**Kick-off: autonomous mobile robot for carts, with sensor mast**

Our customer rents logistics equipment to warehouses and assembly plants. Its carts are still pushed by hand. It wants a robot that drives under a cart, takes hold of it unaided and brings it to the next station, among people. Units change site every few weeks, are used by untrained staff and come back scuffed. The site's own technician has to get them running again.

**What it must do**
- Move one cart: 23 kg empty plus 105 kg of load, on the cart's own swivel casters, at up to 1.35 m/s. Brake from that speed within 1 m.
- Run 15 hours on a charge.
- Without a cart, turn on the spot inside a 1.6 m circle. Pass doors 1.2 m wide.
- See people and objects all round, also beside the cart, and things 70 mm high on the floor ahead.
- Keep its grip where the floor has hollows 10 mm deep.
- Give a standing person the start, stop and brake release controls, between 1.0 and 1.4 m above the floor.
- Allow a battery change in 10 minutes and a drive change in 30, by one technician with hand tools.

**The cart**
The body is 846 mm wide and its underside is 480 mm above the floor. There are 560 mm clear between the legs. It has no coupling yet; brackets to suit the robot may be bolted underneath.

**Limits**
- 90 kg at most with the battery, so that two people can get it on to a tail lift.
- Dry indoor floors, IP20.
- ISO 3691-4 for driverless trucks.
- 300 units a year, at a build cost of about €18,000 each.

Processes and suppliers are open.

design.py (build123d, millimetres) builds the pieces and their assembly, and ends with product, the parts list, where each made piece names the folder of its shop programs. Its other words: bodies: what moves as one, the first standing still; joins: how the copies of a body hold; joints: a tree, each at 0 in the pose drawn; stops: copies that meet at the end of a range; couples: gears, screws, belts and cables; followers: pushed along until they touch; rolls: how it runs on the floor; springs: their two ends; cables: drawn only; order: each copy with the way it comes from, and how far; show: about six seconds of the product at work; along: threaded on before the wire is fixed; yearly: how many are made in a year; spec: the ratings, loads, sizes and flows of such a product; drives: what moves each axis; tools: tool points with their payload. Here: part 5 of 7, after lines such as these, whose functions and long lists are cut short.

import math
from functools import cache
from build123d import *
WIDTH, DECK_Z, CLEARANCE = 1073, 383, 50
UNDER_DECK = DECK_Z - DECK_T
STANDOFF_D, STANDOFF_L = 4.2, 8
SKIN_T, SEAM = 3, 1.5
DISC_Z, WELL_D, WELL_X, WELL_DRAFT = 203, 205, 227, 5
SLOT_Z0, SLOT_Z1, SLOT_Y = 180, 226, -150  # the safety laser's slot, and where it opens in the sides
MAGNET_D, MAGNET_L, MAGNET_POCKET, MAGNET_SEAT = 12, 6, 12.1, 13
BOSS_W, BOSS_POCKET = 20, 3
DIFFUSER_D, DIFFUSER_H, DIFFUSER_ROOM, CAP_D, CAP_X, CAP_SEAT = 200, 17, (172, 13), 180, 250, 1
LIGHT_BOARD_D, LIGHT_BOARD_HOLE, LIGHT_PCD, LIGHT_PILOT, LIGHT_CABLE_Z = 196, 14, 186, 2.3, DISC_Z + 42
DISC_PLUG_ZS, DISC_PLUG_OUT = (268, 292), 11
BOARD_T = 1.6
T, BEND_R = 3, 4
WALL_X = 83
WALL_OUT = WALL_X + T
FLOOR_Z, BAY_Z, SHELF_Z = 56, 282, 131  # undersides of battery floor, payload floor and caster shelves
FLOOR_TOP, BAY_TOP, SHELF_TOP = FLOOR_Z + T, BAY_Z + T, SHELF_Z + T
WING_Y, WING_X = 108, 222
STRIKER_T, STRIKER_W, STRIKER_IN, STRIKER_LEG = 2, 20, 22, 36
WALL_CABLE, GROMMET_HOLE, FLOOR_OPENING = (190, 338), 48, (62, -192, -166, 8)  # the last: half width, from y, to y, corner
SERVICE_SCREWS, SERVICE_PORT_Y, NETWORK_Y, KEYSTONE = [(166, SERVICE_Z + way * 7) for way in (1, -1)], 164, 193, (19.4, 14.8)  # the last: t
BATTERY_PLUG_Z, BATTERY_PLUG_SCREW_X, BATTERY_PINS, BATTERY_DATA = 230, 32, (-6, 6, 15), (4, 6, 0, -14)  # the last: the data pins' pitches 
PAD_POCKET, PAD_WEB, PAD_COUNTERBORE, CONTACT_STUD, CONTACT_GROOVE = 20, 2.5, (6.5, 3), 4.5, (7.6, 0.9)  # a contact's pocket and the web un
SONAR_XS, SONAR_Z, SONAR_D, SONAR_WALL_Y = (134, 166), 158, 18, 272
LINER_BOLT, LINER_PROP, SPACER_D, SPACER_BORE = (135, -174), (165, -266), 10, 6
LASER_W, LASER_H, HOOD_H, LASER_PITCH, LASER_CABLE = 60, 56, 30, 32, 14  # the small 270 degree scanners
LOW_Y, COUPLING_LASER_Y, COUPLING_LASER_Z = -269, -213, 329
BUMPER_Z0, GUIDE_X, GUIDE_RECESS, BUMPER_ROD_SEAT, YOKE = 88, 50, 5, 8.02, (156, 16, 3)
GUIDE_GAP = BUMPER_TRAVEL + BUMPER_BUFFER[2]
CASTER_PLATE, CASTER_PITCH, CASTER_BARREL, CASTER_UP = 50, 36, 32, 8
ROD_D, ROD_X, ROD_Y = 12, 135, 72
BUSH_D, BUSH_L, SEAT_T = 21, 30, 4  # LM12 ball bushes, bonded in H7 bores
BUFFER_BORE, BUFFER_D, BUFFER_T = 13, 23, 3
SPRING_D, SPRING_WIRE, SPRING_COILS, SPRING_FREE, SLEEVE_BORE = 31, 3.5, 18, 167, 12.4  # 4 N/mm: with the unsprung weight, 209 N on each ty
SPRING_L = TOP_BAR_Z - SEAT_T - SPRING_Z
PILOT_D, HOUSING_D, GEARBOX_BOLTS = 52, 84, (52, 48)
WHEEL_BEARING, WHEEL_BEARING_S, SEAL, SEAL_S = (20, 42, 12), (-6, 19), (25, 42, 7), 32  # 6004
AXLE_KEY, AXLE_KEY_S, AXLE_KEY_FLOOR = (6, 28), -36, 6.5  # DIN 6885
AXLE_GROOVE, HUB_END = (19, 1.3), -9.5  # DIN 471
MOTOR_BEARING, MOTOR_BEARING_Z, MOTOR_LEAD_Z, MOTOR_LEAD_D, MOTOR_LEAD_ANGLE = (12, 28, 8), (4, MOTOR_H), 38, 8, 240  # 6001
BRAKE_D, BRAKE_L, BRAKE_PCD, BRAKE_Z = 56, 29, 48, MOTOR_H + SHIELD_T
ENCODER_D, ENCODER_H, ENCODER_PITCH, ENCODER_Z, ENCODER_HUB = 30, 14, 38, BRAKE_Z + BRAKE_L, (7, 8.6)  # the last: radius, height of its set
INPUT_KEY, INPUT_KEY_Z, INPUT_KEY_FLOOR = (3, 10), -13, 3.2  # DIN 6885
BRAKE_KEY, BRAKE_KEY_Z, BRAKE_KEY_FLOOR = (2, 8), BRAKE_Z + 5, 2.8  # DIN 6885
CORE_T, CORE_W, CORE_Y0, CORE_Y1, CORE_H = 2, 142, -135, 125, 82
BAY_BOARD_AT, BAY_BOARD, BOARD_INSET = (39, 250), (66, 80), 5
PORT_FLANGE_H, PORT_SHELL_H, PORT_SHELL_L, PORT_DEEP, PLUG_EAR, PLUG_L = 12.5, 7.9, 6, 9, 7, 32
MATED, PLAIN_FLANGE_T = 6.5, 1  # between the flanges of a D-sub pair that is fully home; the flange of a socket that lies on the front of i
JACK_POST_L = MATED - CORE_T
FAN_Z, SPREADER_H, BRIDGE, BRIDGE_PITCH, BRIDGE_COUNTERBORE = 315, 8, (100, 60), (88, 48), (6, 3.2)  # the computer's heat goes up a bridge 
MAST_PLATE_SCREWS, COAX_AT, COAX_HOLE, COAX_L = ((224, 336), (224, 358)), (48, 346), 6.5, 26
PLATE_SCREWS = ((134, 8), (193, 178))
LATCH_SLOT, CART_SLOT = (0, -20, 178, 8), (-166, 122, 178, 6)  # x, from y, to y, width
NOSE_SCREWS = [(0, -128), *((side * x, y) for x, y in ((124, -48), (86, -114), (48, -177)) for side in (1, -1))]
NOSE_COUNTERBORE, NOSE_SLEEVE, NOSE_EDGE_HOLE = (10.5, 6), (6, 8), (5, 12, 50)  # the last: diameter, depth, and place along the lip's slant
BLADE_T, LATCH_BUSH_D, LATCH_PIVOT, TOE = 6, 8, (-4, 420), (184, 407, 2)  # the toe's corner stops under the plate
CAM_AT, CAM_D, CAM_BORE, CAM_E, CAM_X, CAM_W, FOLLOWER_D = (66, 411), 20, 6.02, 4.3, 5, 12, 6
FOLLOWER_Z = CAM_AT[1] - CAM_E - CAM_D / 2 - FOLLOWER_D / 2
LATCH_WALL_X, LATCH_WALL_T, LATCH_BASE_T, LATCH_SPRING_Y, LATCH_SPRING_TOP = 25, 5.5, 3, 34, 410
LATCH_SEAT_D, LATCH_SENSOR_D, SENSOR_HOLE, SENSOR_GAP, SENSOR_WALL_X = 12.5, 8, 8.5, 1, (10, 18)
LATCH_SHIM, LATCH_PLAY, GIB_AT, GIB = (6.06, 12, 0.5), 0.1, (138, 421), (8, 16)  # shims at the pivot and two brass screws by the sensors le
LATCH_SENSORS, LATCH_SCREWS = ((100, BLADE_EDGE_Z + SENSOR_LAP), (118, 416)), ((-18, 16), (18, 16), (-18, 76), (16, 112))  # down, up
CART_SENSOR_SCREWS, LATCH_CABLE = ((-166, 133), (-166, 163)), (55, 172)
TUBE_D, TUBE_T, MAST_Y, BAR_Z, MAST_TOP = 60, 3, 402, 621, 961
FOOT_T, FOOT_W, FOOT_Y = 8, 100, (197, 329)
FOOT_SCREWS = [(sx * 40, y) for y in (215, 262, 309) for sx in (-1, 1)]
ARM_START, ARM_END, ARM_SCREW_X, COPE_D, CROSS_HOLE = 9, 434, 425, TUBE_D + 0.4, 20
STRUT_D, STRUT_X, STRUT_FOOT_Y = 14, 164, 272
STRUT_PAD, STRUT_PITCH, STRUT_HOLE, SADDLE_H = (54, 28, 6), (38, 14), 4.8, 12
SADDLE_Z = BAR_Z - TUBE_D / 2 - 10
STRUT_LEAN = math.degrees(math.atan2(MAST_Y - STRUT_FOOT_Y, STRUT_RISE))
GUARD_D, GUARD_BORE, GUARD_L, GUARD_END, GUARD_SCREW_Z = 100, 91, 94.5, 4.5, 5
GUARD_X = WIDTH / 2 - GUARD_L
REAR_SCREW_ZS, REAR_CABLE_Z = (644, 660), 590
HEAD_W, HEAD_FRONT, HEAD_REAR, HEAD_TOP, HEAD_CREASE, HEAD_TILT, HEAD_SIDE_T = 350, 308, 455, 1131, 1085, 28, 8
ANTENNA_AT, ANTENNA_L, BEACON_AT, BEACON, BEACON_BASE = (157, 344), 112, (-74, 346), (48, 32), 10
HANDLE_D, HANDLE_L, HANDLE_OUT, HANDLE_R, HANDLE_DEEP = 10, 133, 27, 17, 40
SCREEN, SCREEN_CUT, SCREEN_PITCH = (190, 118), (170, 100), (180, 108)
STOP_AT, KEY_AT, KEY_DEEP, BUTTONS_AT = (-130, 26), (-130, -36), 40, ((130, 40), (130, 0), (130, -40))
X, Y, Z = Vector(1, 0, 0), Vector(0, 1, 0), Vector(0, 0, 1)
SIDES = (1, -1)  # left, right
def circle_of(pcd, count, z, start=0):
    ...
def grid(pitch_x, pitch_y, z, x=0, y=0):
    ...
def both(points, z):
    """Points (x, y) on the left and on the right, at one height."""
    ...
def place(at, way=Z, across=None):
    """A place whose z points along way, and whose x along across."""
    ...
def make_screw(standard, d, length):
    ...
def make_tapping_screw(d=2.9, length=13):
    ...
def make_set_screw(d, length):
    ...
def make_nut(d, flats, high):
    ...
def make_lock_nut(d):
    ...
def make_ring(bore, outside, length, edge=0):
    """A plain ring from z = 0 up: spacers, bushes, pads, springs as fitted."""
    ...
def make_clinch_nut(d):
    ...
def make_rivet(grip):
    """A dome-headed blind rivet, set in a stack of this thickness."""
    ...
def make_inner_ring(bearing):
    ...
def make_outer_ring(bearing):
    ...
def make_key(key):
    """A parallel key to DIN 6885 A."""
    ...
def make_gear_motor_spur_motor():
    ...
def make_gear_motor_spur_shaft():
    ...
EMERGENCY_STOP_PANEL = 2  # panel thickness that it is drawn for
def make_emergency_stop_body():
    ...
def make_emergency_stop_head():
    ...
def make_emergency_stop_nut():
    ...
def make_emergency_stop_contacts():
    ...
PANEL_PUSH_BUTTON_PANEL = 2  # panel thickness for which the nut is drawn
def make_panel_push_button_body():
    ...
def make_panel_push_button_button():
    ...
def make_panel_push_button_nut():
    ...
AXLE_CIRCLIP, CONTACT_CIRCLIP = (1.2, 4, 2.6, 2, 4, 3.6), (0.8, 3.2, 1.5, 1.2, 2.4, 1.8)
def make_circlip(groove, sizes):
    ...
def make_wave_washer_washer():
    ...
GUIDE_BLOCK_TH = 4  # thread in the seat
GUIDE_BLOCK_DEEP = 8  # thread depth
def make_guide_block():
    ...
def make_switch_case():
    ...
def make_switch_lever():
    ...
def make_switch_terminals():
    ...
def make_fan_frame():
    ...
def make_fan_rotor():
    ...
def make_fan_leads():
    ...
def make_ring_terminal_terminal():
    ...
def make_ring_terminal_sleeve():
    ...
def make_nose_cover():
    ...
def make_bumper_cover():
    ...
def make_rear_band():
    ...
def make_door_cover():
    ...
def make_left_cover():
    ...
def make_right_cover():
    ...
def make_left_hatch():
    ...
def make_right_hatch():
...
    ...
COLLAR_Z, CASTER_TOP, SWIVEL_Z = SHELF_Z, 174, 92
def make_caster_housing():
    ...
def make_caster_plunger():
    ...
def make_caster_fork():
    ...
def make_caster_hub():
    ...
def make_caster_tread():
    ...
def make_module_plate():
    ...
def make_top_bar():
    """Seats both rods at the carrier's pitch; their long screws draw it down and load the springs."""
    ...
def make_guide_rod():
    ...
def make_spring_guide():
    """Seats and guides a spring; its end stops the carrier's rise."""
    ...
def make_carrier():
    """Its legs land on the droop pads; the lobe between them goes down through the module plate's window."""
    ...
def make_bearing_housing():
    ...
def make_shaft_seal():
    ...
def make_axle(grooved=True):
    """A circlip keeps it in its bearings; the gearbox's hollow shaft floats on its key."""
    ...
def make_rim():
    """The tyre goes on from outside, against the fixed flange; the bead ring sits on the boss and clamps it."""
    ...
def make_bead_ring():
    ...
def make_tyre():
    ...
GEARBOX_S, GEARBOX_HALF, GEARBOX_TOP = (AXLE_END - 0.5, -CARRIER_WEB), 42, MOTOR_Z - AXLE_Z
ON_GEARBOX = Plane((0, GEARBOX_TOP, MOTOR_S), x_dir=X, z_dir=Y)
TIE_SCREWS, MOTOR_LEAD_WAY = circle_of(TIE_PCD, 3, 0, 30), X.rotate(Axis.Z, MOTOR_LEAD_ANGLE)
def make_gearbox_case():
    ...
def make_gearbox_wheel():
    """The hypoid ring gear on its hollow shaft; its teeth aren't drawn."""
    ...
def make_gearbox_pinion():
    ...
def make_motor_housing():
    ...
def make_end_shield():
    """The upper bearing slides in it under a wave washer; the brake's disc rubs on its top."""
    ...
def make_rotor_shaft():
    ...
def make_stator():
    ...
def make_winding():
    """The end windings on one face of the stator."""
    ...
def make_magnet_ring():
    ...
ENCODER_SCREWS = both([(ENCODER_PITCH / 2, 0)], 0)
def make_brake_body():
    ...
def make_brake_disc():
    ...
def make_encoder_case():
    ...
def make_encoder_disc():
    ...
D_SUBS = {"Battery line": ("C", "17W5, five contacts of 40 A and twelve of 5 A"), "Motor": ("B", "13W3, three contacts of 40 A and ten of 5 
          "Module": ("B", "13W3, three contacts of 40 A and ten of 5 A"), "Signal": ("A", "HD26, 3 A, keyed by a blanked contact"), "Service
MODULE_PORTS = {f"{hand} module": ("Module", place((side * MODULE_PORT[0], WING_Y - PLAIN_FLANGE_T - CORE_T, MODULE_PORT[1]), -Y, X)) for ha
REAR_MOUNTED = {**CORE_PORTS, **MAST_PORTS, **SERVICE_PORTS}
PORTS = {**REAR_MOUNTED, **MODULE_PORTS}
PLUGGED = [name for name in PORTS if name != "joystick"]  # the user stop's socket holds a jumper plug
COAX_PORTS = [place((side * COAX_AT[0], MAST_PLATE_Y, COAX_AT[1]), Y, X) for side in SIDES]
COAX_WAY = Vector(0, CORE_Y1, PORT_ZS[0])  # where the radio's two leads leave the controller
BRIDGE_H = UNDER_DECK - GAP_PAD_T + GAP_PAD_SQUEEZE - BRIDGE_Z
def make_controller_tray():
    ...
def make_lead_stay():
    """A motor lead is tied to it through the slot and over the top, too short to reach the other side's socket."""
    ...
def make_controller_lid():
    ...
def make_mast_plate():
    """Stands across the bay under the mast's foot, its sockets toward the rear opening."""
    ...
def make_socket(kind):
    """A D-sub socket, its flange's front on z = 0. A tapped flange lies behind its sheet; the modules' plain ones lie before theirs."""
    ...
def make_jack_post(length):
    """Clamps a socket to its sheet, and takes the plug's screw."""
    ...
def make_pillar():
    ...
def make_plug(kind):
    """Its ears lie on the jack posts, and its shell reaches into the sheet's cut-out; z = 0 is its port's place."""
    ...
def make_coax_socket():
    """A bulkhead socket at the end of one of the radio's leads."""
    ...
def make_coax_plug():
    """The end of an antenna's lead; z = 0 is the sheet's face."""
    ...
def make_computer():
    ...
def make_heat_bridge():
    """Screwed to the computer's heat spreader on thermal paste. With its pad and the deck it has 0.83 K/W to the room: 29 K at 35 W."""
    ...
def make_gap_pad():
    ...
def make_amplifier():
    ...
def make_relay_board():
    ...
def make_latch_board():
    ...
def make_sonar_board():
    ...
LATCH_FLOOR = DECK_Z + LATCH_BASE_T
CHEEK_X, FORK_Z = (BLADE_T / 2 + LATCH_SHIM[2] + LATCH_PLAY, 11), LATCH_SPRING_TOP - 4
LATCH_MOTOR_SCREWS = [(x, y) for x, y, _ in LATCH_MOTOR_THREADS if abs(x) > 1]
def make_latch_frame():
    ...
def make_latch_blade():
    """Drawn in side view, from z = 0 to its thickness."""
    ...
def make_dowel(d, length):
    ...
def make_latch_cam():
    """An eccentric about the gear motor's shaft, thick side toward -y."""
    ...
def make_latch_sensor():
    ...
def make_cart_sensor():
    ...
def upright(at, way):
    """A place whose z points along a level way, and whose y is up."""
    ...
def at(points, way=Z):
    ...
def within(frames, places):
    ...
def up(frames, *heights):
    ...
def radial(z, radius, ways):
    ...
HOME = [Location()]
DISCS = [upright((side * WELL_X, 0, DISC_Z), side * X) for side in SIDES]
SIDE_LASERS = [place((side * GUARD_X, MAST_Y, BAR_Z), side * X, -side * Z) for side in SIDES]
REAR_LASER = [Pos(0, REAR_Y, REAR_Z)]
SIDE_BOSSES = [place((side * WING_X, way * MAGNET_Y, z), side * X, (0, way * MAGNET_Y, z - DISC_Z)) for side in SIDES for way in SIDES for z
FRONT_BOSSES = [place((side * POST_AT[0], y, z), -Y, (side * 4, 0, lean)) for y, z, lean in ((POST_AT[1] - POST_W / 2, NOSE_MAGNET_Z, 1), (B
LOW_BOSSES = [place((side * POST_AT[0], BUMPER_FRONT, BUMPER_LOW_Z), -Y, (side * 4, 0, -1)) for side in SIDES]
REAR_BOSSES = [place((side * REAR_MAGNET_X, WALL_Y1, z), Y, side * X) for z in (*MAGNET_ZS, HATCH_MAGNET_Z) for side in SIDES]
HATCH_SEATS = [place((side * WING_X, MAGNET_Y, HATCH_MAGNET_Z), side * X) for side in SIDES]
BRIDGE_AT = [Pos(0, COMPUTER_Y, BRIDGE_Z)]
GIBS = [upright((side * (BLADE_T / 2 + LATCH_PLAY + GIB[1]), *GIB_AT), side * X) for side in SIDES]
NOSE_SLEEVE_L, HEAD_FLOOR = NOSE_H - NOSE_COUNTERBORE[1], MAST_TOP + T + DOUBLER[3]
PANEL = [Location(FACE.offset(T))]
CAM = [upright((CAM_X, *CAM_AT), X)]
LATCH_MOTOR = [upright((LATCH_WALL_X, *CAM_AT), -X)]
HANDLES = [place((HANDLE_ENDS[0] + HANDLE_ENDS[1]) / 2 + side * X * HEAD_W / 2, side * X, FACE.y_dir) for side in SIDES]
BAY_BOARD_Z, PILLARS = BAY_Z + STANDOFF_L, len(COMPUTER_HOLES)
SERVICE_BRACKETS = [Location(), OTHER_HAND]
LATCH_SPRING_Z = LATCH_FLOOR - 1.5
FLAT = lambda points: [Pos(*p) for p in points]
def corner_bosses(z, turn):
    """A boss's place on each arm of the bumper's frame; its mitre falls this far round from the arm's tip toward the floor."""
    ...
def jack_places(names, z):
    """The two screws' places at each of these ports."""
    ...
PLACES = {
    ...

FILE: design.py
    "Heat bridge": BRIDGE_AT, "Bridge screw": within(BRIDGE_AT, FLAT(grid(*BRIDGE_PITCH, BRIDGE_H - BRIDGE_COUNTERBORE[1]))), "Gap pad": up(BRIDGE_AT, BRIDGE_H),
    "Mast connector plate": HOME, "Connector plate screw": [place((side * WALL_OUT, *p), side * X) for side in SIDES for p in MAST_PLATE_SCREWS],
    "Connector plate nut": [place((side * (WALL_X - CORE_T), *p), -side * X) for side in SIDES for p in MAST_PLATE_SCREWS], "Tray grommet": at([COAX_WAY], Y),
    "Latch board": [Pos(*BAY_BOARD_AT, BAY_BOARD_Z)], "Sonar board": [Pos(-BAY_BOARD_AT[0], BAY_BOARD_AT[1], BAY_BOARD_Z)],
    **{f"{kind} socket": [where * Pos(0, 0, -CORE_T) for its, where in PORTS.values() if its == kind] for kind in D_SUBS},
    **{f"{kind} plug": [where for its, where in map(PORTS.get, PLUGGED) if its == kind] for kind in D_SUBS}, "Coax socket": COAX_PORTS, "Coax nut": COAX_PORTS, "Coax plug": COAX_PORTS,
    "Jack post": jack_places(REAR_MOUNTED, 0), "Module post": jack_places(MODULE_PORTS, -CORE_T), "Jack screw": jack_places(PLUGGED, JACK_POST_L + PLUG_EAR),
    "Service bracket": SERVICE_BRACKETS, "Service screw": within(SERVICE_BRACKETS, at([(x, WING_Y + T + CORE_T, z) for x, z in SERVICE_SCREWS], Y)), "Network socket": [NETWORK_PORT],
    # deck, coupling and latch
    "Deck": HOME, "Deck screw": FLAT(DECK_SCREWS), "Mast nut": at([(*p, UNDER_DECK) for p in FOOT_SCREWS], -Z), "Laser bezel": [Pos(0, COUPLING_LASER_Y, DECK_Z)],
    "Coupling plate": [Pos(0, 0, DECK_Z)], "Coupling screw": at(both(PLATE_SCREWS, UNDER_DECK), -Z),
    "Coupling nose": [Pos(0, 0, DECK_Z)],
    **{f"Nose {part}": FLAT((*p, DECK_Z + z) for p in NOSE_SCREWS) for part, z in (("sleeve", 0), ("washer", NOSE_SLEEVE_L), ("screw", NOSE_SLEEVE_L + 1))},
    "Latch frame": HOME, "Latch frame screw": FLAT((*p, LATCH_FLOOR) for p in LATCH_SCREWS), "Latch blade": [upright((-BLADE_T / 2, 0, 0), X)],
    "Latch bush": [upright((-BLADE_T / 2, *LATCH_PIVOT), X)], "Latch pivot": [upright((-CHEEK_X[1], *LATCH_PIVOT), X)], "Follower pin": [upright((-BLADE_T / 2, CAM_AT[0], FOLLOWER_Z), X)],
    "Latch spring": [Pos(0, LATCH_SPRING_Y, LATCH_SPRING_Z)], "Latch cam": CAM, "Cam set screw": within(CAM, [place((0, -12.5, CAM_W - 3), -Y)]),
    "Latch motor": LATCH_MOTOR, "Latch motor shaft": within(LATCH_MOTOR, [Rot(0, 0, 180)]), "Latch motor screw": within(LATCH_MOTOR, FLAT((x, y, LATCH_WALL_T) for x, y in LATCH_MOTOR_SCREWS)),
    "Latch sensor": [upright((-BLADE_T / 2 - SENSOR_GAP, *p), X) for p in LATCH_SENSORS],
    "Latch sensor nut": [upright((-x, *p), way) for x, way in zip(SENSOR_WALL_X, (X, -X)) for p in LATCH_SENSORS],
    "Latch shim": [upright((side * CHEEK_X[0], *LATCH_PIVOT), -side * X) for side in SIDES], "Gib screw": GIBS,
    "Cart sensor": [Pos(CART_SLOT[0], (CART_SENSOR_SCREWS[0][1] + CART_SENSOR_SCREWS[1][1]) / 2, DECK_Z)], "Cart sensor screw": FLAT((*p, DECK_Z + 4) for p in CART_SENSOR_SCREWS),
    # mast
    "Mast tube": HOME, "Mast foot": [Pos(0, 0, DECK_Z)], "Mast screw": FLAT((*p, DECK_Z + FOOT_T) for p in FOOT_SCREWS), "Mast plug": [Pos(0, MAST_Y, MAST_TOP)],
    "Crossbar arm": [Pos(0, MAST_Y, BAR_Z) * Rot(0, turn, 0) for turn in (0, 180)], "Mast lug": [place((side * TUBE_D / 2, MAST_Y, z), side * X) for side in SIDES for z in LUG_ZS],
    "Strut saddle": FLAT(both([(STRUT_X, MAST_Y)], SADDLE_Z)),
    "Strut": [Pos(side * STRUT_X, STRUT_FOOT_Y, DECK_Z + STRUT_PAD[2]) * Rot(-STRUT_LEAN, 0, 0) for side in SIDES],
    "Strut pad": FLAT(both([(STRUT_X, MAST_Y)], SADDLE_Z - STRUT_PAD[2])), "Strut foot": [place((side * STRUT_X, STRUT_FOOT_Y, DECK_Z), Z, side * X) for side in SIDES],
    "Strut foot screw": up(FLAT(STRUT_FOOT_SCREWS), STRUT_PAD[2]),
    "Strut head screw": at([p for side in SIDES for p in grid(*STRUT_PITCH, SADDLE_Z - STRUT_PAD[2], side * STRUT_X, MAST_Y)], -Z),
    "Side laser base": SIDE_LASERS, "Side laser guard": SIDE_LASERS, "Rear laser base": REAR_LASER, "Rear laser guard": REAR_LASER, "Rear laser bracket": HOME,
    "Guard screw": within(SIDE_LASERS + REAR_LASER, radial(GUARD_SCREW_Z, GUARD_D / 2, GUARD_WAYS)),
    "Spigot screw": within(SIDE_LASERS, radial(ARM_SCREW_X - GUARD_X, TUBE_D / 2, [Vector(way.Z, way.Y, 0) for way in SPIGOT_WAYS])),
    "Bracket screw": at([(0, BRACKET_Y - T, z) for z in REAR_SCREW_ZS], -Y),
    "Lug screw": [place((side * (LUG_X + T), MAST_Y, z), side * X) for side in SIDES for z in LUG_ZS],
    # operator head
    "Head shell": HOME, "Head side": [Pos(HEAD_W / 2 - HEAD_SIDE_T, 0, 0), Pos(-HEAD_W / 2, 0, 0)], "Head screw": FLAT((x, MAST_Y + y, HEAD_FLOOR) for x, y, _ in PLUG_SCREWS),
    "Head doubler": [Pos(0, MAST_Y, MAST_TOP + T)], "Cable bush": [Pos(*LATCH_CABLE, DECK_Z), Pos(0, MAST_Y, HEAD_FLOOR)], "Bracket grommet": at([(0, BRACKET_Y, REAR_CABLE_Z)], Y),
    "Mast grommet": at([(0, MAST_Y + TUBE_D / 2 - 0.3, REAR_CABLE_Z)], Y),
    "Head plug": [Location(FACE.offset(FRONT_WALL_W))],
    "Handle": HANDLES, "Handle screw": within(HANDLES, at([(way * HANDLE_L / 2, 0, -HEAD_SIDE_T) for way in SIDES], -Z)),
    "Antenna": FLAT(both([ANTENNA_AT], HEAD_TOP)), "Antenna nut": at(both([ANTENNA_AT], HEAD_TOP - T), -Z),
    "Beacon": [Pos(*BEACON_AT, HEAD_TOP)], "Beacon lens": [Pos(*BEACON_AT, HEAD_TOP)], "Beacon nut": at([(*BEACON_AT, HEAD_TOP - T)], -Z),
    "Faceplate": [Location(FACE)], "Faceplate screw": within(PANEL, FLAT(FACE_SCREWS)), "Touchscreen": PANEL, "Screen screw": within(PANEL, FLAT(grid(*SCREEN_PITCH, 3))),
    **{f"Emergency stop {part}": within(PANEL, FLAT([STOP_AT])) for part in ("body", "button", "contacts")}, "Emergency stop nut": within(PANEL, [Pos(*STOP_AT, EMERGENCY_STOP_PANEL - T)]),
    **{f"Key switch {part}": within(PANEL, FLAT([KEY_AT])) for part in ("body", "lock")}, "Key switch nut": within(PANEL, at([(*KEY_AT, -T)], -Z)),
    **{f"Push button {part}": within(PANEL, FLAT(BUTTONS_AT)) for part in ("body", "cap")}, "Push button nut": up(within(PANEL, FLAT(BUTTONS_AT)), PANEL_PUSH_BUTTON_PANEL - T),
    # covers
    "Nose cover": HOME, "Bumper cover": HOME, "Rear band": HOME, "Door cover": HOME, "Left cover": HOME, "Right cover": HOME, "Left hatch": HOME, "Right hatch": HOME,
    "Side boss": SIDE_BOSSES, "Front boss": FRONT_BOSSES, "Low boss": LOW_BOSSES, "Rear boss": REAR_BOSSES,
    "Side magnet": up(SIDE_BOSSES, BOSS_POCKET - MAGNET_L), "Front magnet": up(FRONT_BOSSES, BOSS_POCKET - MAGNET_L), "Rear magnet": up(REAR_BOSSES, BOSS_POCKET - MAGNET_L),
    "Low magnet": up(LOW_BOSSES, BOSS_POCKET - MAGNET_L), "Hatch magnet": up(HATCH_SEATS, BOSS_POCKET - MAGNET_L),
    **{name: corner_bosses(z, turn) for name, (z, _, turn) in CORNER_BOSSES.items()}, "Corner magnet": [p for z, _, turn in CORNER_BOSSES.values() for p in corner_bosses(z, turn)],
    "Light disc board": DISCS, "Light diffuser": up(DISCS, BOARD_T), "Light disc cap": up(DISCS, BOARD_T + DIFFUSER_H - CAP_SEAT),
    "Light disc screw": within(DISCS, at(circle_of(LIGHT_PCD, 3, -SKIN_T, 90), -Z)), "Light disc plug": within(DISCS, [place((0, sum(DISC_PLUG_ZS) / 2 - DISC_Z, -SKIN_T), -Z, -X)]),
}

CAP, BUTTON, SUNK = "ISO4762", "ISO7380", "ISO10642"

SCREWS = {
    "Rail screw": (CAP, 5, 16), "Charge pad screw": (BUTTON, 3, 8), "Speaker screw": (BUTTON, 3, 6), "Battery plug screw": (SUNK, 4, 10), "Door screw": (BUTTON, 4, 10), "Caster screw": (BUTTON, 5, 10),
    "Module screw": (BUTTON, 6, 12), "Rod screw": (BUTTON, 6, 12), "Draw screw": (BUTTON, 6, 25), "Top bar screw": (SUNK, 5, 16), "Gearbox screw": (CAP, 5, 30), "Bead screw": (BUTTON, 4, 10), "Wheel screw": (BUTTON, 6, 12),
    "Tie screw": (CAP, 3, 65), "Brake screw": (CAP, 3, 35), "Encoder screw": (BUTTON, 3, 6), "Switch screw": (CAP, 2, 16), "Liner bolt": (CAP, 5, 100), "Liner screw": (BUTTON, 5, 55),
    "Post screw": (BUTTON, 5, 10), "Safety laser screw": (BUTTON, 4, 8), "Base laser screw": (BUTTON, 3, 8), "Mast laser screw": (CAP, 3, 14), "Low guard screw": (BUTTON, 4, 12), "Stand screw": (BUTTON, 4, 8),
    "Tray screw": (BUTTON, 4, 8), "Stay screw": (BUTTON, 4, 8), "Lid screw": (BUTTON, 3, 6), "Board screw": (BUTTON, 3, 6), "Computer screw": (BUTTON, 3, 6), "Service screw": (BUTTON, 3, 6), "Jack screw": (CAP, 3, 10), "Deck screw": (SUNK, 5, 12), "Coupling screw": (CAP, 6, 20), "Nose screw": (CAP, 5, 50),
    "Latch frame screw": (BUTTON, 4, 8), "Latch motor screw": (BUTTON, 3, 8), "Cart sensor screw": (BUTTON, 4, 8), "Mast screw": (CAP, 6, 20), "Strut foot screw": (CAP, 4, 12), "Strut head screw": (CAP, 4, 16),
    "Guard screw": (SUNK, 3, 10), "Spigot screw": (SUNK, 3, 8), "Bracket screw": (BUTTON, 4, 8), "Lug screw": (BUTTON, 5, 12), "Head screw": (CAP, 5, 20), "Handle screw": (CAP, 5, 16),
    "Faceplate screw": (BUTTON, 3, 10), "Screen screw": (BUTTON, 3, 6), "Battery guide screw": (BUTTON, 4, 10), "Terminal screw": (BUTTON, 4, 5), "Fan screw": (BUTTON, 3, 16),
    "Bumper rod screw": (BUTTON, 5, 12), "Guide block screw": (BUTTON, 4, 10), "Riser screw": (BUTTON, 3, 8), "Bumper frame screw": (BUTTON, 5, 10), "Slot wall screw": (BUTTON, 5, 8),
    "Bridge screw": (CAP, 3, 30), "Connector plate screw": (BUTTON, 4, 8),
}
# coil springs: wire, outer diameter, active coils, free length, fitted length
SPRINGS = {"Suspension spring": (SPRING_WIRE, SPRING_D, SPRING_COILS, SPRING_FREE, SPRING_L), "Bumper spring": (1, 14.5, 4, 31, GUIDE_GAP + GUIDE_RECESS),
           "Latch spring": (1.1, 12, 9, 47, LATCH_SPRING_TOP - LATCH_SPRING_Z), "Caster spring": (2.5, 22, 6, 59, CASTER_TOP - 7 - COLLAR_Z)}


def make_spring(name):
    wire, outer, _, _, fitted = SPRINGS[name]
    return make_ring(outer - 2 * wire, outer, fitted)


def make_lower_spacer():
    return make_ring(SPACER_BORE, SPACER_D, SLOT_Z0 - SHELF_TOP)


def make_upper_spacer():
    return make_ring(SPACER_BORE, SPACER_D, SLOT_Z1 - SLOT_FLOOR_TOP)


def make_bearing_spacer():
    return make_ring(WHEEL_BEARING[0] + 0.2, 26, WHEEL_BEARING_S[1] - WHEEL_BEARING_S[0] - WHEEL_BEARING[2], 0.4)


def make_nose_sleeve():
    """Takes a screw's squeeze off the acetal"""
    return make_ring(*NOSE_SLEEVE, NOSE_SLEEVE_L)


def make_ball_bush():
    return make_ring(ROD_D + 0.02, BUSH_D - 0.02, BUSH_L, 0.5)


def make_rubber_pad():
    return make_ring(BUFFER_BORE, BUFFER_D, BUFFER_T)


@cache
def make_standoff():
    return make_ring(3, STANDOFF_D, STANDOFF_L)


def placed(name, piece=None):
    """The copies of a piece; a screw is looked up by its name."""
    piece = make_screw(*SCREWS[name]) if piece is None else piece
    return [p * piece for p in PLACES[name]]


if __name__ == "__main__":
    assembly = Compound(children=[
        *placed("Left wall", make_left_wall()),  # Left wall
        *placed("Right wall", make_right_wall()),  # Right wall
        *placed("Wing", make_wing()),  # Wing
        *placed("Counter wing", make_counter_wing()),  # Counter wing
        *placed("Battery floor", make_battery_floor()),  # Battery floor
        *placed("Payload floor", make_payload_floor()),  # Payload floor
        *placed("Cross wall", make_cross_wall()),  # Cross wall
        *placed("Front shelf", make_front_shelf()),  # Front shelf
        *placed("Left rear shelf", make_left_rear_shelf()),  # Left rear shelf
        *placed("Right rear shelf", make_right_rear_shelf()),  # Right rear shelf
        *placed("Striker", make_striker()),  # Striker
        *placed("Striker rivet", make_rivet(T + STRIKER_T)),  # Striker rivet
        *placed("Chassis rivet", make_rivet(2 * T)),  # Chassis rivet
        *placed("Module nut", make_clinch_nut(6)),  # Module nut
        *placed("Wall nut", make_clinch_nut(5)),  # Wall nut
        *placed("Wing nut insert", make_clinch_nut(5)),  # Wing nut insert
        *placed("Shelf nut", make_clinch_nut(5)),  # Shelf nut
        *placed("Door nut", make_clinch_nut(4)),  # Door nut
        *placed("Bay nut", make_clinch_nut(4)),  # Bay nut
        *placed("Cable grommet", make_grommet(GROMMET_HOLE, T)),  # Cable grommet
        *placed("Floor edging", make_floor_edging()),  # Floor edging
        *placed("Battery guide", make_battery_guide()),  # Battery guide
        *placed("Battery guide screw"),  # Battery guide screw
        *placed("Side rail", make_side_rail()),  # Side rail
        *placed("Rail screw"),  # Rail screw
        *placed("Charge pad", make_charge_pad()),  # Charge pad
        *placed("Charge contact", make_charge_contact()),  # Charge contact
        *placed("Contact circlip", make_circlip(CONTACT_GROOVE, CONTACT_CIRCLIP)),  # Contact circlip
        *placed("Charge pad screw"),  # Charge pad screw
        *placed("Ring terminal", make_ring_terminal_terminal()),  # Ring terminal
        *placed("Ring terminal sleeve", make_ring_terminal_sleeve()),  # Ring terminal sleeve
        *placed("Terminal screw"),  # Terminal screw
        *placed("Speaker", make_speaker()),  # Speaker
        *placed("Speaker screw"),  # Speaker screw
        *placed("Sonar", make_sonar()),  # Sonar
        *placed("Sonar nut", make_nut(SONAR_D, 24, 4)),  # Sonar nut
        *placed("Battery", make_battery()),  # Battery
        *placed("Battery plug", make_battery_plug()),  # Battery plug
        *placed("Battery plug frame", make_battery_plug_frame()),  # Battery plug frame
        *placed("Battery pin", make_battery_pin(4, 26)),  # Battery pin
        *placed("Battery data pin", make_battery_pin(1.5, 22)),  # Battery data pin
        *placed("Battery plug screw"),  # Battery plug screw
        *placed("Battery door", make_battery_door()),  # Battery door
        *placed("Door pad", make_door_pad()),  # Door pad
        *placed("Door screw"),  # Door screw
        *placed("Caster housing", make_caster_housing()),  # Caster housing
        *placed("Caster plunger", make_caster_plunger()),  # Caster plunger
        *placed("Caster spring", make_spring("Caster spring")),  # Caster spring
        *placed("Caster fork", make_caster_fork()),  # Caster fork
        *placed("Caster hub", make_caster_hub()),  # Caster hub
        *placed("Caster tread", make_caster_tread()),  # Caster tread
        *placed("Caster screw"),  # Caster screw
        *placed("Module plate", make_module_plate()),  # Module plate
        *placed("Module screw"),  # Module screw
        *placed("Guide rod", make_guide_rod()),  # Guide rod
        *placed("Rod screw"),  # Rod screw
        *placed("Top bar", make_top_bar()),  # Top bar
        *placed("Top bar screw"),  # Top bar screw
        *placed("Draw screw"),  # Draw screw
        *placed("Droop pad", make_rubber_pad()),  # Droop pad
        *placed("Bump pad", make_rubber_pad()),  # Bump pad
        *placed("Suspension spring", make_spring("Suspension spring")),  # Suspension spring
        *placed("Spring guide", make_spring_guide()),  # Spring guide
        *placed("Carrier", make_carrier()),  # Carrier
        *placed("Lower ball bush", make_ball_bush()),  # Lower ball bush
        *placed("Upper ball bush", make_ball_bush()),  # Upper ball bush
        *placed("Bearing housing", make_bearing_housing()),  # Bearing housing
        *placed("Wheel bearing outer ring", make_outer_ring(WHEEL_BEARING)),  # Wheel bearing outer ring
        *placed("Wheel bearing inner ring", make_inner_ring(WHEEL_BEARING)),  # Wheel bearing inner ring
        *placed("Bearing spacer", make_bearing_spacer()),  # Bearing spacer
        *placed("Shaft seal", make_shaft_seal()),  # Shaft seal
        *placed("Axle", make_axle()),  # Axle
        *placed("Axle key", make_key(AXLE_KEY)),  # Axle key
        *placed("Axle circlip", make_circlip(AXLE_GROOVE, AXLE_CIRCLIP)),  # Axle circlip
        *placed("Gearbox case", make_gearbox_case()),  # Gearbox case
        *placed("Gearbox ring gear", make_gearbox_wheel()),  # Gearbox ring gear
        *placed("Gearbox pinion", make_gearbox_pinion()),  # Gearbox pinion
        *placed("Gearbox screw"),  # Gearbox screw
        *placed("Rim", make_rim()),  # Rim
        *placed("Tyre", make_tyre()),  # Tyre
        *placed("Bead ring", make_bead_ring()),  # Bead ring
        *placed("Bead screw"),  # Bead screw
        *placed("Wheel screw"),  # Wheel screw
        *placed("Motor housing", make_motor_housing()),  # Motor housing
        *placed("Motor stator", make_stator()),  # Motor stator
        *placed("Motor winding", make_winding()),  # Motor winding
        *placed("Motor rotor", make_magnet_ring()),  # Motor rotor
        *placed("Rotor shaft", make_rotor_shaft()),  # Rotor shaft
        *placed("End shield", make_end_shield()),  # End shield
        *placed("Motor bearing outer ring", make_outer_ring(MOTOR_BEARING)),  # Motor bearing outer ring
        *placed("Motor bearing inner ring", make_inner_ring(MOTOR_BEARING)),  # Motor bearing inner ring
        *placed("Wave washer", make_wave_washer_washer()),  # Wave washer
        *placed("Input key", make_key(INPUT_KEY)),  # Input key
        *placed("Brake key", make_key(BRAKE_KEY)),  # Brake key
        *placed("Tie screw"),  # Tie screw
        *placed("Brake body", make_brake_body()),  # Brake body
        *placed("Brake disc", make_brake_disc()),  # Brake disc
        *placed("Brake screw"),  # Brake screw
        *placed("Encoder case", make_encoder_case()),  # Encoder case
        *placed("Encoder disc", make_encoder_disc()),  # Encoder disc
        *placed("Encoder screw"),  # Encoder screw
        *placed("Encoder set screw", make_set_screw(3, 3)),  # Encoder set screw
        *placed("Bumper plate", make_bumper_plate()),  # Bumper plate
        *placed("Bumper frame", make_bumper_frame()),  # Bumper frame
        *placed("Bumper frame screw"),  # Bumper frame screw
        *placed("Bumper buffer", make_bumper_buffer()),  # Bumper buffer
        *placed("Bumper rod", make_bumper_rod()),  # Bumper rod
        *placed("Bumper spring", make_spring("Bumper spring")),  # Bumper spring
        *placed("Bumper yoke", make_bumper_yoke()),  # Bumper yoke
        *placed("Bumper rod screw"),  # Bumper rod screw
        *placed("Guide block", make_guide_block()),  # Guide block
        *placed("Guide block screw"),  # Guide block screw
        *placed("Switch riser", make_switch_riser()),  # Switch riser
        *placed("Riser screw"),  # Riser screw
        *placed("Switch screw"),  # Switch screw
        *placed("Bumper switch", make_switch_case()),  # Bumper switch
        *placed("Bumper switch lever", make_switch_lever()),  # Bumper switch lever
        *placed("Bumper switch terminals", make_switch_terminals()),  # Bumper switch terminals
        *placed("Slot floor", make_slot_floor()),  # Slot floor
        *placed("Slot roof", make_slot_roof()),  # Slot roof
        *placed("Slot wall", make_slot_wall()),  # Slot wall
        *placed("Slot wall screw"),  # Slot wall screw
        *placed("Slot wall nut", make_clinch_nut(5)),  # Slot wall nut
        *placed("Lower spacer", make_lower_spacer()),  # Lower spacer
        *placed("Upper spacer", make_upper_spacer()),  # Upper spacer
        *placed("Liner bolt"),  # Liner bolt
        *placed("Liner screw"),  # Liner screw
        *placed("Nose post", make_nose_post()),  # Nose post
        *placed("Post screw"),  # Post screw
        *placed("Safety laser scanner", make_safety_laser()),  # Safety laser scanner
        *placed("Safety laser window", make_safety_window()),  # Safety laser window
        *placed("Safety laser screw"),  # Safety laser screw
        *placed("Laser scanner", make_laser_body()),  # Laser scanner
        *placed("Laser window", make_laser_window()),  # Laser window
        *placed("Base laser screw"),  # Base laser screw
        *placed("Mast laser screw"),  # Mast laser screw
        *placed("Low laser guard", make_low_guard()),  # Low laser guard
        *placed("Low guard screw"),  # Low guard screw
        *placed("Low guard nut", make_lock_nut(4)),  # Low guard nut
        *placed("Laser stand", make_laser_stand()),  # Laser stand
        *placed("Stand screw"),  # Stand screw
        *placed("Controller tray", make_controller_tray()),  # Controller tray
        *placed("Controller lid", make_controller_lid()),  # Controller lid
        *placed("Tray screw"),  # Tray screw
        *placed("Lead stay", make_lead_stay()),  # Lead stay
        *placed("Stay screw"),  # Stay screw
        *placed("Lid screw"),  # Lid screw
        *placed("Lid nut", make_clinch_nut(3)),  # Lid nut
        *placed("Fan frame", make_fan_frame()),  # Fan frame
        *placed("Fan rotor", make_fan_rotor()),  # Fan rotor
        *placed("Fan leads", make_fan_leads()),  # Fan leads
        *placed("Fan screw"),  # Fan screw
        *placed("Fan nut", make_lock_nut(3)),  # Fan nut
        *placed("Tray standoff", make_standoff()),  # Tray standoff
        *placed("Bay standoff", make_standoff()),  # Bay standoff
        *placed("Board screw"),  # Board screw
        *placed("Computer", make_computer()),  # Computer
        *placed("Computer pillar", make_pillar()),  # Computer pillar
        *placed("Computer screw"),  # Computer screw
        *placed("Heat bridge", make_heat_bridge()),  # Heat bridge
        *placed("Bridge screw"),  # Bridge screw
        *placed("Gap pad", make_gap_pad()),  # Gap pad
        *placed("Stop relay board", make_relay_board()),  # Stop relay board
        *placed("Motor amplifier", make_amplifier()),  # Motor amplifier
        *placed("Latch board", make_latch_board()),  # Latch board
        *placed("Sonar board", make_sonar_board()),  # Sonar board
        *placed("Battery line socket", make_socket("Battery line")),  # Battery line socket
        *placed("Battery line plug", make_plug("Battery line")),  # Battery line plug
        *placed("Motor socket", make_socket("Motor")),  # Motor socket
        *placed("Motor plug", make_plug("Motor")),  # Motor plug
        *placed("Module socket", make_socket("Module")),  # Module socket
        *placed("Module plug", make_plug("Module")),  # Module plug
        *placed("Module post", make_jack_post(MATED)),  # Module post
        *placed("Charge socket", make_socket("Charge")),  # Charge socket
        *placed("Charge plug", make_plug("Charge")),  # Charge plug
        *placed("Signal socket", make_socket("Signal")),  # Signal socket
        *placed("Signal plug", make_plug("Signal")),  # Signal plug
        *placed("Service socket", make_socket("Service")),  # Service socket
        *placed("Service plug", make_plug("Service")),  # Service plug
        *placed("Coax socket", make_coax_socket()),  # Coax socket
        *placed("Coax nut", make_nut(6, 9, 3)),  # Coax nut
        *placed("Coax plug", make_coax_plug()),  # Coax plug
        *placed("Tray grommet", make_grommet(LASER_CABLE, CORE_T)),  # Tray grommet
        *placed("Mast connector plate", make_mast_plate()),  # Mast connector plate
        *placed("Connector plate nut", make_clinch_nut(4)),  # Connector plate nut
        *placed("Connector plate screw"),  # Connector plate screw
        *placed("Jack screw"),  # Jack screw
        *placed("Jack post", make_jack_post(JACK_POST_L)),  # Jack post
        *placed("Service bracket", make_service_bracket()),  # Service bracket
        *placed("Service screw"),  # Service screw
        *placed("Network socket", make_network_socket()),  # Network socket
        *placed("Deck", make_deck()),  # Deck
        *placed("Deck screw"),  # Deck screw
        *placed("Mast nut", make_clinch_nut(6)),  # Mast nut
        *placed("Laser bezel", make_laser_bezel()),  # Laser bezel
        *placed("Coupling plate", make_coupling_plate()),  # Coupling plate
        *placed("Coupling screw"),  # Coupling screw
        *placed("Coupling nose", make_coupling_nose()),  # Coupling nose
        *placed("Nose sleeve", make_nose_sleeve()),  # Nose sleeve
        *placed("Nose washer", make_ring(5.3, 10, 1)),  # Nose washer
        *placed("Nose screw"),  # Nose screw
        *placed("Latch frame", make_latch_frame()),  # Latch frame
        *placed("Latch frame screw"),  # Latch frame screw
        *placed("Latch blade", make_latch_blade()),  # Latch blade
        *placed("Latch bush", make_ring(6.04, LATCH_BUSH_D, BLADE_T)),  # Latch bush
        *placed("Latch pivot", make_dowel(6, 2 * CHEEK_X[1])),  # Latch pivot
        *placed("Latch shim", make_ring(*LATCH_SHIM)),  # Latch shim
        *placed("Gib screw", make_set_screw(*GIB)),  # Gib screw
        *placed("Follower pin", make_dowel(FOLLOWER_D, 14)),  # Follower pin
        *placed("Latch spring", make_spring("Latch spring")),  # Latch spring
        *placed("Latch cam", make_latch_cam()),  # Latch cam
        *placed("Cam set screw", make_set_screw(3, 10)),  # Cam set screw
        *placed("Latch motor", make_gear_motor_spur_motor()),  # Latch motor
        *placed("Latch motor shaft", make_gear_motor_spur_shaft()),  # Latch motor shaft
        *placed("Latch motor screw"),  # Latch motor screw
        *placed("Latch sensor", make_latch_sensor()),  # Latch sensor
        *placed("Latch sensor nut", make_nut(LATCH_SENSOR_D, 13, 4)),  # Latch sensor nut
        *placed("Cart sensor", make_cart_sensor()),  # Cart sensor
        *placed("Cart sensor screw"),  # Cart sensor screw
        *placed("Mast tube", make_mast_tube()),  # Mast tube
        *placed("Mast foot", make_mast_foot()),  # Mast foot
        *placed("Mast screw"),  # Mast screw
        *placed("Mast plug", make_mast_plug()),  # Mast plug
        *placed("Crossbar arm", make_arm()),  # Crossbar arm
        *placed("Mast lug", make_lug()),  # Mast lug
        *placed("Strut saddle", make_saddle()),  # Strut saddle
        *placed("Strut", make_strut()),  # Strut
        *placed("Strut pad", make_strut_pad()),  # Strut pad
        *placed("Strut foot", make_strut_foot()),  # Strut foot
        *placed("Strut foot screw"),  # Strut foot screw
        *placed("Strut head screw"),  # Strut head screw
        *placed("Side laser base", make_side_laser_base()),  # Side laser base
        *placed("Side laser guard", make_side_guard()),  # Side laser guard
        *placed("Rear laser base", make_rear_laser_base()),  # Rear laser base
        *placed("Rear laser guard", make_rear_guard()),  # Rear laser guard
        *placed("Rear laser bracket", make_rear_bracket()),  # Rear laser bracket
        *placed("Guard screw"),  # Guard screw
        *placed("Spigot screw"),  # Spigot screw
        *placed("Bracket screw"),  # Bracket screw
        *placed("Lug screw"),  # Lug screw
        *placed("Head shell", make_head_shell()),  # Head shell
        *placed("Head side", make_head_side()),  # Head side
        *placed("Head screw"),  # Head screw
        *placed("Head doubler", make_head_doubler()),  # Head doubler
        *placed("Cable bush", make_cable_bush()),  # Cable bush
        *placed("Bracket grommet", make_grommet(LASER_CABLE, T)),  # Bracket grommet
        *placed("Mast grommet", make_grommet(LASER_CABLE, TUBE_T)),  # Mast grommet
        *placed("Head plug", make_head_plug()),  # Head plug
        *placed("Handle", make_handle()),  # Handle
        *placed("Handle screw"),  # Handle screw
        *placed("Antenna", make_antenna()),  # Antenna
        *placed("Antenna nut", make_nut(6, 9, 3)),  # Antenna nut
        *placed("Beacon", make_beacon()),  # Beacon
        *placed("Beacon lens", make_beacon_lens()),  # Beacon lens
        *placed("Beacon nut", make_nut(22, 27, 5)),  # Beacon nut
        *placed("Faceplate", make_faceplate()),  # Faceplate
        *placed("Faceplate screw"),  # Faceplate screw
        *placed("Touchscreen", make_touchscreen()),  # Touchscreen
        *placed("Screen screw"),  # Screen screw
        *placed("Emergency stop body", make_emergency_stop_body()),  # Emergency stop body
        *placed("Emergency stop button", make_emergency_stop_head()),  # Emergency stop button
        *placed("Emergency stop contacts", make_emergency_stop_contacts()),  # Emergency stop contacts
        *placed("Emergency stop nut", make_emergency_stop_nut()),  # Emergency stop nut
        *placed("Key switch body", make_key_switch_body()),  # Key switch body
        *placed("Key switch lock", make_key_switch_lock()),  # Key switch lock
        *placed("Key switch nut", make_nut(22, 27, 5)),  # Key switch nut
        *placed("Push button body", make_panel_push_button_body()),  # Push button body
        *placed("Push button cap", make_panel_push_button_button()),  # Push button cap
        *placed("Push button nut", make_panel_push_button_nut()),  # Push button nut
        *placed("Nose cover", make_nose_cover()),  # Nose cover
        *placed("Bumper cover", make_bumper_cover()),  # Bumper cover
        *placed("Rear band", make_rear_band()),  # Rear band
        *placed("Door cover", make_door_cover()),  # Door cover
        *placed("Left cover", make_left_cover()),  # Left cover
        *placed("Right cover", make_right_cover()),  # Right cover
        *placed("Left hatch", make_left_hatch()),  # Left hatch
        *placed("Right hatch", make_right_hatch()),  # Right hatch
        *placed("Side boss", make_boss(SIDE_BOSS)),  # Side boss
        *placed("Front boss", make_boss(FRONT_BOSS)),  # Front boss
        *placed("Low boss", make_boss(LOW_BOSS)),  # Low boss
        *placed("Corner boss", make_corner_boss("Corner boss")),  # Corner boss
        *placed("Low corner boss", make_corner_boss("Low corner boss")),  # Low corner boss
        *placed("Rear boss", make_boss(REAR_BOSS)),  # Rear boss
        *placed("Side magnet", make_magnet()),  # Side magnet
        *placed("Front magnet", make_magnet()),  # Front magnet
        *placed("Rear magnet", make_magnet()),  # Rear magnet
        *placed("Low magnet", make_magnet()),  # Low magnet
        *placed("Corner magnet", make_magnet()),  # Corner magnet
        *placed("Hatch magnet", make_magnet()),  # Hatch magnet
        *placed("Light disc board", make_light_board()),  # Light disc board
        *placed("Light diffuser", make_diffuser()),  # Light diffuser
        *placed("Light disc cap", make_disc_cap()),  # Light disc cap
        *placed("Light disc screw", make_tapping_screw()),  # Light disc screw
        *placed("Light disc plug", make_disc_plug()),  # Light disc plug
    ])


# ---------------------------------------------------------------- the product

def copies(*names, share=(0, 1)):
    """The copies of these pieces; share (k, n) takes the k-th of n equal parts of each."""
    k, n = share
    return [f"{name}-{i + 1}" for name in names for i in range(k * len(PLACES[name]) // n, (k + 1) * len(PLACES[name]) // n)]


def frame_of(copy):
    name, _, number = copy.rpartition("-")
    return Plane(PLACES[name][int(number) - 1])


def numbers(vector):
    return [round(v, 4) for v in vector]


def made(material, finish, folder=None, **more):
    return {"folder": folder, "material": material, "finish": finish, **more}


def bought(what, material, finish, grams, *threads, **more):
    return {"bought": what, "material": material, "finish": finish, "grams": grams, **({"threads": [t for group in threads for t in group]} if threads else {}), **more}


PITCH = {2: 0.4, 3: 0.5, 4: 0.7, 5: 0.8, 6: 1}


def threads(points, way, d, length, pitch=None, male=False):
    return [{"male": male, "d": d, "pitch": pitch or PITCH[d], "from": numbers(Vector(p)), "to": numbers(Vector(p) + way * length)} for p in points]


def stud(d, pitch, z0, z1):
    return threads([(0, 0, z0)], Z, d, z1 - z0, pitch, True)


def nut(what, material, finish, grams, d, pitch, high):
    return bought(what, material, finish, grams, threads([(0, 0, 0)], Z, d, high, pitch))


SHEET, BAR, MILD, C45, ACETAL = "aluminium 5052-H32", "aluminium 6061-T6", "mild steel S235", "steel C45", "acetal (POM)"
WHITE, GREY, BLACK = "#eceef2 paint", "#9aa5b1 paint", "#141416 paint"
CASTER = "spring-loaded swivel caster 75 x 25, electrically conductive rubber tread, plate 50 x 50, 60 kg, preloaded to 200 N"  # the treads drain the chassis's static charge to the floor
GEARBOX = "right-angle hypoid gearbox 30:1, hollow shaft 20, 40 N m"
MOTOR = "frameless torque motor 50 x 14, bore 26, 0.42 N m, 24 V winding, Hall sensors"
BRAKE = "spring-applied brake 0.5 N m, 24 V, bore 8, 56 x 29"  # 176 N at the tread: it parks the robot, and closes on a turning wheel only if the ramp or the supply fails
ENCODER = "optical encoder 30 mm, 512 lines, bore 8, 24 V, push-pull"
SAFETY_LASER = "safety laser scanner 240 degrees, 24 V 5 W, with two encoder inputs that switch eight fields by speed, two safety outputs and a contact monitoring input"
LASER = "laser scanner 270 degrees, 4 m, 20 V 3 W, with M8 plug"
SWITCH = "subminiature microswitch with lever, 20 x 10, 5 A, solder"
AXIAL_FAN = "axial fan 40 x 40 x 10, 12 V, 11 m3/h"
TERMINAL = "crimp ring terminal M4, blue, 1.5-2.5 mm2"
BLIND_MATE = "floating blind-mate battery plug, 1.5 mm each way, 3 pins of 60 A and 4 for data"
GEAR_MOTOR = "gear motor 37 mm, 12 V, 35 rpm, 0.7 N m, with Hall encoder"
STOP = "emergency stop button 22 mm, 40 mm head, twist release, 2 NC"
KEY_SWITCH = "keylock switch 22 mm, off and on, solder tags, 2 A"
LED_BEACON = "LED beacon 48 mm, 12 V 2 W, M22 stud with nut"
PUSH_BUTTON = "panel push button 19 mm, momentary, flush, double pole, 5 A"
SLOT_SCREWS = ("Liner screw", "Slot wall screw", "Post screw", "Safety laser screw")  # black, so that they don't glint in the scan slot
DRY_SCREWS = ("Low guard screw", "Fan screw", "Jack screw", "Screen screw", "Encoder screw")  # in lock nuts, often undone, or next to plastics that thread lock cracks

PIECES = {
    **{name: made(SHEET, "aluminium") for name in ("Left wall", "Right wall", "Wing", "Counter wing", "Battery floor", "Payload floor", "Cross wall", "Switch riser", "Head doubler",
                                                   "Battery door", "Laser stand", "Controller tray", "Controller lid", "Bead ring", "Service bracket", "Mast connector plate", "Lead stay")},
    **{name: made(BAR, "aluminium") for name in ("Side rail", "Carrier", "Bearing housing", "Rim", "Lower spacer", "Upper spacer", "Latch frame", "Battery guide", "Nose sleeve", "Top bar", "Heat bridge")},
    **{name: made(MILD, "zinc steel") for name in ("Striker", "Module plate", "Nose post", "Bumper plate", "Bumper frame", "Bumper yoke", "Front shelf", "Left rear shelf", "Right rear shelf")},
    **{name: made(MILD, BLACK) for name in ("Slot floor", "Slot roof", "Slot wall")},
    **{name: made(C45, "steel") for name in ("Axle", "Rotor shaft", "End shield", "Bearing spacer", "Latch cam")},
    **{name: made(SHEET, WHITE) for name in ("Deck", "Mast foot", "Strut pad", "Strut foot", "Rear laser bracket", "Head shell", "Head side", "Faceplate")},
    **{name: made(BAR, WHITE) for name in ("Mast tube", "Mast plug", "Crossbar arm", "Mast lug", "Strut saddle", "Strut", "Side laser base", "Side laser guard", "Rear laser base", "Rear laser guard")},
    **{name: made("ABS", WHITE) for name in ("Nose cover", "Bumper cover", "Rear band", "Door cover", "Light disc cap")},
    **{name: made("ABS", GREY) for name in ("Left cover", "Right cover")},
    **{name: made("PA12", GREY) for name in ("Left hatch", "Right hatch")},
    **{name: made("ABS", "white plastic") for name in ("Side boss", "Front boss", "Low boss", "Rear boss", *CORNER_BOSSES)},
    **{name: made("hardened shaft steel", "steel") for name in ("Guide rod", "Bumper rod")},
    **{name: made("spring steel", "steel") for name in ("Suspension spring", "Bumper spring", "Latch spring")},
    **{name: made("FR4", "green") for name in ("Stop relay board", "Latch board", "Sonar board", "Light disc board")},
    **{name: made("rubber NBR", "black rubber", "rubber_pad") for name in ("Droop pad", "Bump pad")},
    "Handle": made("aluminium 6061-T4", "aluminium"), **{name: made(BAR, "black anodised aluminium") for name in ("Motor housing", "Spring guide")},
    "Coupling plate": made("aluminium A356", WHITE), "Charge pad": made(ACETAL, "black plastic"), "Latch blade": made(C45, "blackened steel"), "Low laser guard": made("stainless steel 304", "stainless steel"),
    "Coupling nose": made(ACETAL, "#f6f6f0 plastic"), "Laser bezel": made("ABS", "black plastic"), "Light diffuser": made("PC", "#4fa8f0 plastic"),
    "Charge contact": made("brass C360", "nickel"), "Door pad": made("foam", "black rubber"), "Bumper buffer": made("rubber NBR", "black rubber"),

    **{name: {"bought": f"{standard} M{d}x{length}" + " with thread lock" * (name not in DRY_SCREWS), "finish": "blackened steel" if name in SLOT_SCREWS else "stainless steel"}
       for name, (standard, d, length) in SCREWS.items()},
    **{name: {"bought": "CLINCH M6"} for name in ("Module nut", "Mast nut")},
    **{name: {"bought": "CLINCH M5"} for name in ("Wall nut", "Wing nut insert", "Shelf nut", "Slot wall nut")},
    **{name: {"bought": "CLINCH M4"} for name in ("Door nut", "Bay nut", "Connector plate nut")},
    "Lid nut": {"bought": "CLINCH M3"}, "Fan nut": {"bought": "ISO10511 M3"}, "Low guard nut": {"bought": "ISO10511 M4"}, "Nose washer": {"bought": "ISO7089 M5"},
    **{name: {"bought": "STANDOFF M3x8"} for name in ("Tray standoff", "Bay standoff")},
    **{name: {"bought": "MAGNET 12x6"} for name in ("Side magnet", "Front magnet", "Low magnet", "Corner magnet", "Rear magnet", "Hatch magnet")},
    **{name: {"bought": "BEARING 6004"} for name in ("Wheel bearing outer ring", "Wheel bearing inner ring")},
    **{name: {"bought": "BEARING 6001"} for name in ("Motor bearing outer ring", "Motor bearing inner ring")},
    "Chassis rivet": bought("blind rivet ISO 15977 4.8 x 12, aluminium with steel mandrel", "aluminium", "aluminium", 1.4, set=True),
    "Striker rivet": bought("blind rivet ISO 15977 4.8 x 10, aluminium with steel mandrel", "aluminium", "aluminium", 1.3, set=True),
    **{name: bought("linear ball bush 12 x 21 x 30, standard, 410 N", "bearing steel", "steel", 42) for name in ("Lower ball bush", "Upper ball bush")},
    **{name: bought(f"parallel key DIN6885 A {w} x {w} x {long}, steel C45", C45, "steel", round(w * w * long * 0.0075, 1)) for name, (w, long) in (("Axle key", AXLE_KEY), ("Input key", INPUT_KEY), ("Brake key", BRAKE_KEY))},
    "Light disc screw": {"bought": "TAPPING 2.9x13"}, "Cam set screw": {"bought": "ISO4026 M3x10 with thread lock"}, "Encoder set screw": {"bought": "ISO4026 M3x3 with thread lock"},
    "Latch pivot": {"bought": "ISO2338 6x22"}, "Follower pin": {"bought": "ISO2338 6x14"},
    "Latch bush": bought("wrapped plain bush 6 x 8 x 6, PTFE lined", "bronze", "bronze", 1),
    "Guide block": bought("housed linear ball bush 8, long, block 34 x 58 x 22, 431 N", "aluminium", "aluminium", 102, threads(GUIDE_THREADS, Z, GUIDE_BLOCK_TH, GUIDE_BLOCK_DEEP)),
    "Latch shim": bought("shim ring DIN 988 6 x 12 x 0.5", "spring steel", "steel", 0.33),
    "Gib screw": bought("brass set screw ISO 4026 M8 x 16, flat point, with thread lock", "brass", "brass", 5, stud(GIB[0], 1.25, -GIB[1], 0)),
    "Contact circlip": bought("shaft circlip DIN 471 8 x 0.8, groove 7.6 x 0.9", "spring steel", "blackened spring steel", 0.16),
    "Gap pad": bought("putty-soft thermal gap pad 100 x 60 x 4, 3 W/m K, tacky", "silicone", "grey rubber", 69, flexible=True),

    "Axle circlip": bought("shaft circlip DIN 471 20 x 1.2, groove 19 x 1.3", "spring steel", "blackened spring steel", 1.3),
    "Wave washer": bought("wave spring washer for bearing 6001, 27.6 x 23 x 0.3, 40 N", "spring steel", "bright steel", 0.43, flexible=True),
    "Ring terminal": bought(TERMINAL, "copper, tinned", "tin", 0.7), "Ring terminal sleeve": bought(TERMINAL, "pvc", "blue plastic", 0.09),
    "Fan frame": bought(AXIAL_FAN, "pbt, glass-filled", "black plastic", 9.9), "Fan rotor": bought(AXIAL_FAN, "pbt, glass-filled, on a steel ring magnet", "dark grey plastic", 6.8),
    "Fan leads": bought(AXIAL_FAN, "copper wire in pvc", "red and black plastic", 0.17),
    "Light disc plug": bought("four-pole in-line plug and socket, 3 A, on an adhesive mount", "PA6", "white plastic", 4),
    "Head plug": bought("24-pole in-line plug and socket M16, 3 A, in an adhesive clip", "nickel brass", "nickel", 65),
    "Cable grommet": bought("open grommet for a 48 hole in 3 mm sheet", "rubber", "black rubber", 3), "Floor edging": bought("rubber U-section edging for 3 mm sheet, 290 long", "rubber", "black rubber", 4),
    **{name: bought("open grommet for a 14 hole in 3 mm sheet", "rubber", "black rubber", 1) for name in ("Bracket grommet", "Mast grommet")}, "Tray grommet": bought("open grommet for a 14 hole in 2 mm sheet", "rubber", "black rubber", 1),
    "Cable bush": bought("ribbed cable bush for a 26 hole", "PA6", "black plastic", 2),
    "Shaft seal": bought("rotary shaft seal 25 x 42 x 7, type A, nbr", "rubber", "black rubber", 13),
    "Tyre": bought("foam-filled tyre 200 x 50, ETRTO 50-94, non-marking", "rubber", "#7b848e rubber", 850),
    "Caster housing": bought(CASTER, "zinc steel", "zinc steel", 290, threads(grid(CASTER_PITCH, CASTER_PITCH, SHELF_Z), -Z, 5, 6)),
    "Caster plunger": bought(CASTER, "zinc steel", "zinc steel", 190), "Caster spring": bought(CASTER, "spring steel", "steel", 18), "Caster fork": bought(CASTER, "zinc steel", "zinc steel", 110),
    "Caster hub": bought(CASTER, "aluminium", "aluminium", 55), "Caster tread": bought(CASTER, "rubber", "black rubber", 90),
    "Gearbox case": bought(GEARBOX, "aluminium", "dark grey paint", 950, threads(grid(*GEARBOX_BOLTS, GEARBOX_S[1]), -Z, 5, 13), threads([ON_GEARBOX.from_local_coords(p) for p in TIE_SCREWS], -Y, 3, 10)),
    "Gearbox ring gear": bought(GEARBOX, "case-hardened steel", "steel", 420), "Gearbox pinion": bought(GEARBOX, "case-hardened steel", "steel", 55),
    "Motor stator": bought(MOTOR, "laminated silicon steel", "steel", 70), "Motor winding": bought(MOTOR, "copper, potted", "copper", 22), "Motor rotor": bought(MOTOR, "steel ring with neodymium magnets", "nickel", 49),
    "Brake body": bought(BRAKE, MILD, "zinc steel", 305, threads([(x, y, BRAKE_L) for x, y, _ in ENCODER_SCREWS], -Z, 3, 6)), "Brake disc": bought(BRAKE, "steel hub, aluminium disc with linings", "black", 25),
    "Encoder case": bought(ENCODER, "PC", "black plastic", 12), "Encoder disc": bought(ENCODER, "aluminium hub, film disc", "aluminium", 3, threads([(0, 4, ENCODER_HUB[1])], Y, 3, ENCODER_HUB[0] - 4)),
    "Battery": bought("lithium iron phosphate battery pack 25.6 V 88 Ah with protection, thermistor, charge gauge on CAN and a separate charge pin", "cells in a steel case", "#30343a paint", 24400),
    "Battery plug frame": bought(BLIND_MATE, "PA6-GF30 V0 with brass inserts", "black plastic", 16, threads(both([(BATTERY_PLUG_SCREW_X, 0)], 0), Z, 4, 7)),
